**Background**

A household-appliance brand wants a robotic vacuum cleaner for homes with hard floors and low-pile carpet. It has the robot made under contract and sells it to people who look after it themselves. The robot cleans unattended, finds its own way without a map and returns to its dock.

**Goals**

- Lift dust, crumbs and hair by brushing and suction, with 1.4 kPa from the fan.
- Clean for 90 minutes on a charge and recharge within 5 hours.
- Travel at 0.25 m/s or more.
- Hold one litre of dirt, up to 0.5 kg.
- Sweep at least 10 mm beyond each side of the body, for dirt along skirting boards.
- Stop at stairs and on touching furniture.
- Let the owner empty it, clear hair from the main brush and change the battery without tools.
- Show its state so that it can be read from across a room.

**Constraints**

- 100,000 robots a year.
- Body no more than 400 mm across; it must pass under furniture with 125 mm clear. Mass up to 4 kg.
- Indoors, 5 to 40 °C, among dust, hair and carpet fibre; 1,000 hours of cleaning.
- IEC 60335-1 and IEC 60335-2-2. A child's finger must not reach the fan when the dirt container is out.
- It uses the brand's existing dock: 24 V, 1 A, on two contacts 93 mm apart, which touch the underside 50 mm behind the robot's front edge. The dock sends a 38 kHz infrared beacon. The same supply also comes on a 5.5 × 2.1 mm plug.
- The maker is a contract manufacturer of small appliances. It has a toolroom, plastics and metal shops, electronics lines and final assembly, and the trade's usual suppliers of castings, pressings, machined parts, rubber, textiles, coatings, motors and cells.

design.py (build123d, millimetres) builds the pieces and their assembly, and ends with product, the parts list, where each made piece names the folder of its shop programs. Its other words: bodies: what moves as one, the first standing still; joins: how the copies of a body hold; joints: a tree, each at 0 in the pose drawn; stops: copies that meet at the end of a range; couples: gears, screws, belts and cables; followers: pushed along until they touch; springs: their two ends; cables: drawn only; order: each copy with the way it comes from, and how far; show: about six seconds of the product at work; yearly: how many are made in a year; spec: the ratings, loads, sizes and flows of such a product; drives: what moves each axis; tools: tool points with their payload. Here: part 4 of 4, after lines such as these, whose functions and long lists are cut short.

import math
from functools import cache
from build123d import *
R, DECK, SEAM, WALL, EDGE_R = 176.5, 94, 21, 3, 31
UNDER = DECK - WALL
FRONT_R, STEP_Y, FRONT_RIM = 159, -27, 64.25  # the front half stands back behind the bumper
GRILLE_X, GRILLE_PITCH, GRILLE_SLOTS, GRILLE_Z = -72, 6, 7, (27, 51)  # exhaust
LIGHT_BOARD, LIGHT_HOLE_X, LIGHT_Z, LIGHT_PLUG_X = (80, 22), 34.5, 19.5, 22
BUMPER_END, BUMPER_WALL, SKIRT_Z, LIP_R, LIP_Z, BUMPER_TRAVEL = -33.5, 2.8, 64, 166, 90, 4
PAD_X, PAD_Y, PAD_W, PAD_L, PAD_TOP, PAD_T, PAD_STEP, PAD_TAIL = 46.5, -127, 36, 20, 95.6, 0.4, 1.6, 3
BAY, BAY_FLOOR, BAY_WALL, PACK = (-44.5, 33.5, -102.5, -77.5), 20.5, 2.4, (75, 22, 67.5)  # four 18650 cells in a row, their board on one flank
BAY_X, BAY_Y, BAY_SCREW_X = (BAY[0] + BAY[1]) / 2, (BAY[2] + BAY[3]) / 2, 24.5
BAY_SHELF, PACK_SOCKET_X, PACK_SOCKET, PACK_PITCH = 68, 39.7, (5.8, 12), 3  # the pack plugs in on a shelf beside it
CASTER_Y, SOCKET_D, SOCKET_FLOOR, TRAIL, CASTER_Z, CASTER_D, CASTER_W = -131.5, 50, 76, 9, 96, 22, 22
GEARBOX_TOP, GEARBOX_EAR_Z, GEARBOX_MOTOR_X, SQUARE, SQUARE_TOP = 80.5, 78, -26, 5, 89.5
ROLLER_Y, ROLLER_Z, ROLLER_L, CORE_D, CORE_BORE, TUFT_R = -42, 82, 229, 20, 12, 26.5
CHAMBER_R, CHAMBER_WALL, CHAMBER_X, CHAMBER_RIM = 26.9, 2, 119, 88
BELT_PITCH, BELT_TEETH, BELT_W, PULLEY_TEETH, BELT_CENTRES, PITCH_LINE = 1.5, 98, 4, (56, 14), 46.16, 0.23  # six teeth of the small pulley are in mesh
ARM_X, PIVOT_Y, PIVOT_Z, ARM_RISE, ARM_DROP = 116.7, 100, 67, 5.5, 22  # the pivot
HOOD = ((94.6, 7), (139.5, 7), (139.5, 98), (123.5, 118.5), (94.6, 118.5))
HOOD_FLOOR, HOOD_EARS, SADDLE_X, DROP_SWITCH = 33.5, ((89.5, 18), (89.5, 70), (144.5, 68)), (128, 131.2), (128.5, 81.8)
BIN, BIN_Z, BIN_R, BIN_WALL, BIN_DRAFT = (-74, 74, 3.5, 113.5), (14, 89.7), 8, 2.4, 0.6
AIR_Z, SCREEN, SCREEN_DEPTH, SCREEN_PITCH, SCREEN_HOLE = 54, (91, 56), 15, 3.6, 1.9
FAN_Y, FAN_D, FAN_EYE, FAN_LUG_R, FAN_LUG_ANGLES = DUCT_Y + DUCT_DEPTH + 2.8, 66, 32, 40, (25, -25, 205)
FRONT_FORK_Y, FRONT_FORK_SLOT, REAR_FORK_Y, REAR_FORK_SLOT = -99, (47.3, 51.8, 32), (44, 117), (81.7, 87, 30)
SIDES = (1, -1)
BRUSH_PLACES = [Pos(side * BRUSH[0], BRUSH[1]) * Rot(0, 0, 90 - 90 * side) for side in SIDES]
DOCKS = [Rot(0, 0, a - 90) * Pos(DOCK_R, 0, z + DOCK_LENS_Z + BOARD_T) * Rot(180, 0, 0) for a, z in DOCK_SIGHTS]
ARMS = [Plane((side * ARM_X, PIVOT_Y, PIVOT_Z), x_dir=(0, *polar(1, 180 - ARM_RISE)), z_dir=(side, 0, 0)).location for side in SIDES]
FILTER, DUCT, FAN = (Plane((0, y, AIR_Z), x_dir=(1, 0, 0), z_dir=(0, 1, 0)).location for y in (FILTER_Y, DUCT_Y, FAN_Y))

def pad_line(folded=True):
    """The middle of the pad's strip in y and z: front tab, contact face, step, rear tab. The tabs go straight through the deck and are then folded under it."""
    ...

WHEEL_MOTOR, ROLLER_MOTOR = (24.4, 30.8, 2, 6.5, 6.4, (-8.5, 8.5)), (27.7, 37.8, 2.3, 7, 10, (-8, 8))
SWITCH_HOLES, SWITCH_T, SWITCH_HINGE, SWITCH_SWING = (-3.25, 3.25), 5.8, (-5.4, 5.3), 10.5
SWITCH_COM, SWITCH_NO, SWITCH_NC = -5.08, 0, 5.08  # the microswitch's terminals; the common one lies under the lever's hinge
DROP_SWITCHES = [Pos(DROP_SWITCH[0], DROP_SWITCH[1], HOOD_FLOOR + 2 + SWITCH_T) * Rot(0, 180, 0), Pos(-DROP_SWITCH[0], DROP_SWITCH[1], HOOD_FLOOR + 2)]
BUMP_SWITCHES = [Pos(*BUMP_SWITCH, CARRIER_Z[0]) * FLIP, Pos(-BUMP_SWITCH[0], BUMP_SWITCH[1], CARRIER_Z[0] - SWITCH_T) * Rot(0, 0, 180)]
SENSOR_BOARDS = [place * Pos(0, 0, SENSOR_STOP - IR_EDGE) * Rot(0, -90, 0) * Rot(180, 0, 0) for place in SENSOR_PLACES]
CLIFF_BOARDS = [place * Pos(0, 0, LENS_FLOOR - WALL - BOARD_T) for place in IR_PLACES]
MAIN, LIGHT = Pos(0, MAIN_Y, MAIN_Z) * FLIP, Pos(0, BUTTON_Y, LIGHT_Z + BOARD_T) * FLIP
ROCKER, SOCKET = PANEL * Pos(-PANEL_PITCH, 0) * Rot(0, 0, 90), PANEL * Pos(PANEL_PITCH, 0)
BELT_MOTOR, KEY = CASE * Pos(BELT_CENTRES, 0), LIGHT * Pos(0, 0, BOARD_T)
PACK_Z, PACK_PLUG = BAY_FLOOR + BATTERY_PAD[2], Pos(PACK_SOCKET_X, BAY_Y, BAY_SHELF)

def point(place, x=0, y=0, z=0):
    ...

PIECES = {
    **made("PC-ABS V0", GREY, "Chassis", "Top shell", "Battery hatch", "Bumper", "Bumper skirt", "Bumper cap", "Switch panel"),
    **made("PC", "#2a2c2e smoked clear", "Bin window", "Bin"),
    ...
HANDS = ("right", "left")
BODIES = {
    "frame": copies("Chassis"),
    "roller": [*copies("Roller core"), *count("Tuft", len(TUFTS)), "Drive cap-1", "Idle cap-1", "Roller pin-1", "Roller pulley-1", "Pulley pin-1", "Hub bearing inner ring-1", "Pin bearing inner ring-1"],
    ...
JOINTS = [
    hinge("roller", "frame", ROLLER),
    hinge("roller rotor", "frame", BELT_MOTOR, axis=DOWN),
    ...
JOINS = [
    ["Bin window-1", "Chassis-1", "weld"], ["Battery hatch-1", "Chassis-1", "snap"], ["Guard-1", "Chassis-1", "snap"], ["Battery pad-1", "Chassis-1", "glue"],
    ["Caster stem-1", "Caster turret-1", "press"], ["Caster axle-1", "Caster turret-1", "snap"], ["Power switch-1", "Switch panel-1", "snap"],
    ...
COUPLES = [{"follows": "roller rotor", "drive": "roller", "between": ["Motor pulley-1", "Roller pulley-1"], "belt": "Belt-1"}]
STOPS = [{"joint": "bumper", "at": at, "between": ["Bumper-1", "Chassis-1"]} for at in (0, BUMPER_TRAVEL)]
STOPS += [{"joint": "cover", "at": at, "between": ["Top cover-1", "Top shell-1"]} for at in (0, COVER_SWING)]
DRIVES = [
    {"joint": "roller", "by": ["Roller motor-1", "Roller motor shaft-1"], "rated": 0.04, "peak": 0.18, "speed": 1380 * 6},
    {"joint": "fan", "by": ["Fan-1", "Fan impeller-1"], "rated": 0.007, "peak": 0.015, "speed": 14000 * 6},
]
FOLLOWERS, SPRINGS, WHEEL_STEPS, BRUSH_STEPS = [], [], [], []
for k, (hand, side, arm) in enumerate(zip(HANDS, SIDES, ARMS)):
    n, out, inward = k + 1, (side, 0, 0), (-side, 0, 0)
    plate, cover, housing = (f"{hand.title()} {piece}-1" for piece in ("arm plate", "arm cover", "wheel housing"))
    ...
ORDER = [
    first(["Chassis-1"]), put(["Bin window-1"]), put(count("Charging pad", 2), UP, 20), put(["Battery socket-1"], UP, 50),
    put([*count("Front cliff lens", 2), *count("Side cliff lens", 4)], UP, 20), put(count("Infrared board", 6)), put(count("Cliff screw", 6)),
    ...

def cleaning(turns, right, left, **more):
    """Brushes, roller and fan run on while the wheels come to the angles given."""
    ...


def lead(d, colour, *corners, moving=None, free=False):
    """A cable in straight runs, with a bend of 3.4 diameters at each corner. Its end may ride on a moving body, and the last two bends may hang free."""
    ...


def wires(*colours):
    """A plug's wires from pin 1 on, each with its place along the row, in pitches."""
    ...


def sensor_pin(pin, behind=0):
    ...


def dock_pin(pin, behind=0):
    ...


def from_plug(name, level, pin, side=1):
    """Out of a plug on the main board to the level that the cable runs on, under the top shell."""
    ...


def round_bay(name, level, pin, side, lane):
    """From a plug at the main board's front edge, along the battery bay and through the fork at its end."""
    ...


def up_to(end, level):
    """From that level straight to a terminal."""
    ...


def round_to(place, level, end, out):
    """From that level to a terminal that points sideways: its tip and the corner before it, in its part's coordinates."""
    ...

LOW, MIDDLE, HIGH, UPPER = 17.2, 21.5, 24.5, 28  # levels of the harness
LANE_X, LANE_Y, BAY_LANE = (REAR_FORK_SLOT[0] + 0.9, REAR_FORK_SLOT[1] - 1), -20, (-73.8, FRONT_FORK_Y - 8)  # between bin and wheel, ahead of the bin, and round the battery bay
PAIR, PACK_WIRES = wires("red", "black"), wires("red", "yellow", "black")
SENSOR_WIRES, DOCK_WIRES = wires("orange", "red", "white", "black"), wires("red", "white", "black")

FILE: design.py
CABLES = [
    *(lead(1.6, colour, *from_plug("battery", LOW - 0.8, pin), *up_to(point(PACK_PLUG, 0, PACK_PITCH * pin, -11), LOW - 0.8)) for colour, pin in PACK_WIRES),
    *(lead(1.6, colour, *(point(PACK_PLUG, x, PACK_PITCH * pin, z) for x, z in ((0, 12), (0, 18), (BAY_X + PACK[0] / 2 - PACK_SOCKET_X, 18)))) for colour, pin in PACK_WIRES),
    *(lead(1.6, colour, *from_plug("switch", LOW + 1.7 * pin, pin), *round_to(ROCKER, LOW + 1.7 * pin, (x, 0, -16.5), (x, 0, -23.5 + 2 * pin))) for x, (colour, pin) in zip((5, 0), wires("red", "red"))),
    *(lead(1.3, colour, *from_plug("socket", z, 2 * pin), (LANE_X[0], LANE_Y - 4, z), *round_to(SOCKET, z, (0, -4 * pin, -13), (0, -4 * pin, -20 + 2 * pin))) for colour, pin in PAIR for z in [MIDDLE + 1.4 * pin]),
    *(lead(1.3, colour, *round_bay("pads", MIDDLE + 1.5, 2 * pin, side, 0), *up_to((side * (PAD_X + 6), PAD_Y + pad_line()[-1][0] + 1, UNDER - PAD_T), MIDDLE + 1.5)) for (colour, pin), side in zip(PAIR, SIDES[::-1])),
    lead(1.6, "red", *from_plug("roller", ROLLER_Z - BELT_CENTRES - 9, -0.5), point(BELT_MOTOR, 9, 0, -ROLLER_MOTOR[1] - 5)),
    lead(1.6, "black", *from_plug("roller", HIGH, 0.5), *round_to(BELT_MOTOR, HIGH, (-9, 0, -ROLLER_MOTOR[1] - 5), (-9, 0, -ROLLER_MOTOR[1] - 11.5))),
    *(lead(1.1, colour, *from_plug("fan", z, pin), (LANE_X[1], LANE_Y, z), (LANE_X[1], REAR_FORK_Y[1] + 26, z), (55, FAN_Y + 24, z), *up_to(point(FAN, 2 * pin, 22, 24), z))
      for colour, pin in wires("red", "black", "blue", "yellow") for z in [HIGH + 1.2 * pin]),
    *(lead(0.9, colour, *round_bay("light", UPPER - pin, pin, 1, 0), *up_to(point(LIGHT, LIGHT_PLUG_X + 1.25 * pin, 1.7), UPPER - pin)) for colour, pin in wires("red", "green", "white", "black")),
    *(lead(0.9, colour, *round_bay("middle sensor", UPPER + pin, pin, -1, 0), *(point(SENSOR_BOARDS[0], *sensor_pin(pin, behind)) for behind in (16, 0))) for colour, pin in SENSOR_WIRES),
    *(lead(0.9, colour, *round_bay("middle dock", UPPER + 1 + pin, pin, -1, 2), *(point(DOCKS[0], *dock_pin(pin, behind)) for behind in (28, 0)), moving="bumper") for colour, pin in DOCK_WIRES),
]
for k, (hand, side, arm) in enumerate(zip(HANDS, SIDES, ARMS)):
    for colour, pin in wires("red", "blue", "orange", "yellow", "green", "black"):
        z, encoder = HIGH + 1 + 1.1 * pin, [point(arm, x, 1.8 * side * pin, -WHEEL_MOTOR[1] - 3.6) for x in (21.5, 38 - 1.1 * pin)]
        CABLES.append(lead(1, colour, *from_plug("wheel", z, pin, side), (side * LANE_X[0], LANE_Y, z), *up_to(encoder[1], z), encoder[0], moving=f"{hand} arm", free=True))
    for colour, pin in PAIR:
        z, brush_z = MIDDLE + 1.2 * pin, UPPER + 1.4 * (0.5 - pin)  # the left brush's leads cross, red over black
        CABLES.append(lead(1.3, colour, *from_plug("brush", brush_z, pin, side), *up_to(point(BRUSH_PLACES[k], GEARBOX_MOTOR_X, 16 * pin * side, 39), brush_z)))
        for name, switch, via in (("bump", BUMP_SWITCHES[k], []), ("drop", DROP_SWITCHES[k], [(side * DROP_SWITCH[0], HOOD[0][1] - 4, z)])):
            CABLES.append(lead(1, "blue", *from_plug(name, z, pin, side), *via, *round_to(switch, z, *((SWITCH_NC if pin > 0 else SWITCH_COM, y, SWITCH_T / 2) for y in (-5, -12)))))
    for colour, pin in DOCK_WIRES:
        CABLES.append(lead(0.9, colour, *from_plug("side dock", HIGH + pin, pin, side), *(point(DOCKS[1 + k], *dock_pin(pin, behind)) for behind in (28, 0)), moving="bumper"))
    for colour, pin in SENSOR_WIRES:
        z, front, flank = LOW + pin, point(CLIFF_BOARDS[k], *sensor_pin(pin)), point(CLIFF_BOARDS[2 + k], *sensor_pin(pin))
        CABLES += [
            lead(0.9, colour, *round_bay("inner sensor", HIGH + pin, pin, side, 2), *(point(SENSOR_BOARDS[1 + k], *sensor_pin(pin, behind)) for behind in (14, 0))),
            lead(0.9, colour, *from_plug("outer sensor", z, pin, side), *round_to(SENSOR_BOARDS[3 + k], z, sensor_pin(pin), sensor_pin(pin, 9))),
            lead(0.9, colour, *from_plug("side cliff", z, pin, side), *up_to(flank, z)),
            lead(0.9, colour, *from_plug("rear cliff", HIGH + pin, pin, side), *((side * sum(LANE_X) / 2, y, HIGH + pin) for y in (LANE_Y, REAR_FORK_Y[1] + 26)),
                 *up_to(point(CLIFF_BOARDS[4 + k], *sensor_pin(pin)), HIGH + pin)),
            lead(0.9, colour, *round_bay("front cliff", UPPER + pin, pin, side, 1), *up_to((side * 31 + pin, CASTER_Y - 1, FRONT_RIM - 1), UPPER + pin), *up_to(front, front[2] - 7)),
        ]

product = {
    "name": "Robotic vacuum cleaner",
    "yearly": 100000,
    "pieces": PIECES,
    "bodies": BODIES,
    "joins": JOINS,
    "joints": JOINTS,
    "stops": STOPS,
    "couples": COUPLES,
    "followers": FOLLOWERS,
    "springs": SPRINGS,
    "drives": DRIVES,
    "tools": [{"on": "Bin-1", "at": [0, (BIN[2] + BIN[3]) / 2, AIR_Z], "payload_kg": 0.5}],
    "cables": CABLES,
    "order": ORDER,
    "show": [
        {"move": {"rocker": 22}, "light": True, "seconds": 0.4},
        {"move": cleaning(1, 540, 540), "seconds": 1.6, "steady": True},
        {"move": cleaning(1.25, 600, 600, bumper=BUMPER_TRAVEL), "seconds": 0.4, "steady": True},
        {"move": cleaning(2, 300, 840, bumper=0, caster=90), "seconds": 1.2, "steady": True},
        {"move": cleaning(2.75, 660, 1200, caster=0, **{"right arm": ARM_DROP, "left arm": ARM_DROP}), "seconds": 1.2, "steady": True},
        {"move": cleaning(3.5, 1020, 1560, **{"right arm": 0, "left arm": 0}), "seconds": 1.2, "steady": True},
    ],
    "spec": {
        "grams": 3500,
        "size": [None, None, 110], "volts": 14.4, "watts": 22, "run_hours": 1.5,
        "flows": [{"of": "air", "bar": 0.014, "in": [0, ROLLER_Y + CHAMBER_R - 3, AIR_Z + 17], "out": [GRILLE_X + 3 * GRILLE_PITCH, R - 14, sum(GRILLE_Z) / 2]}],
    },
}
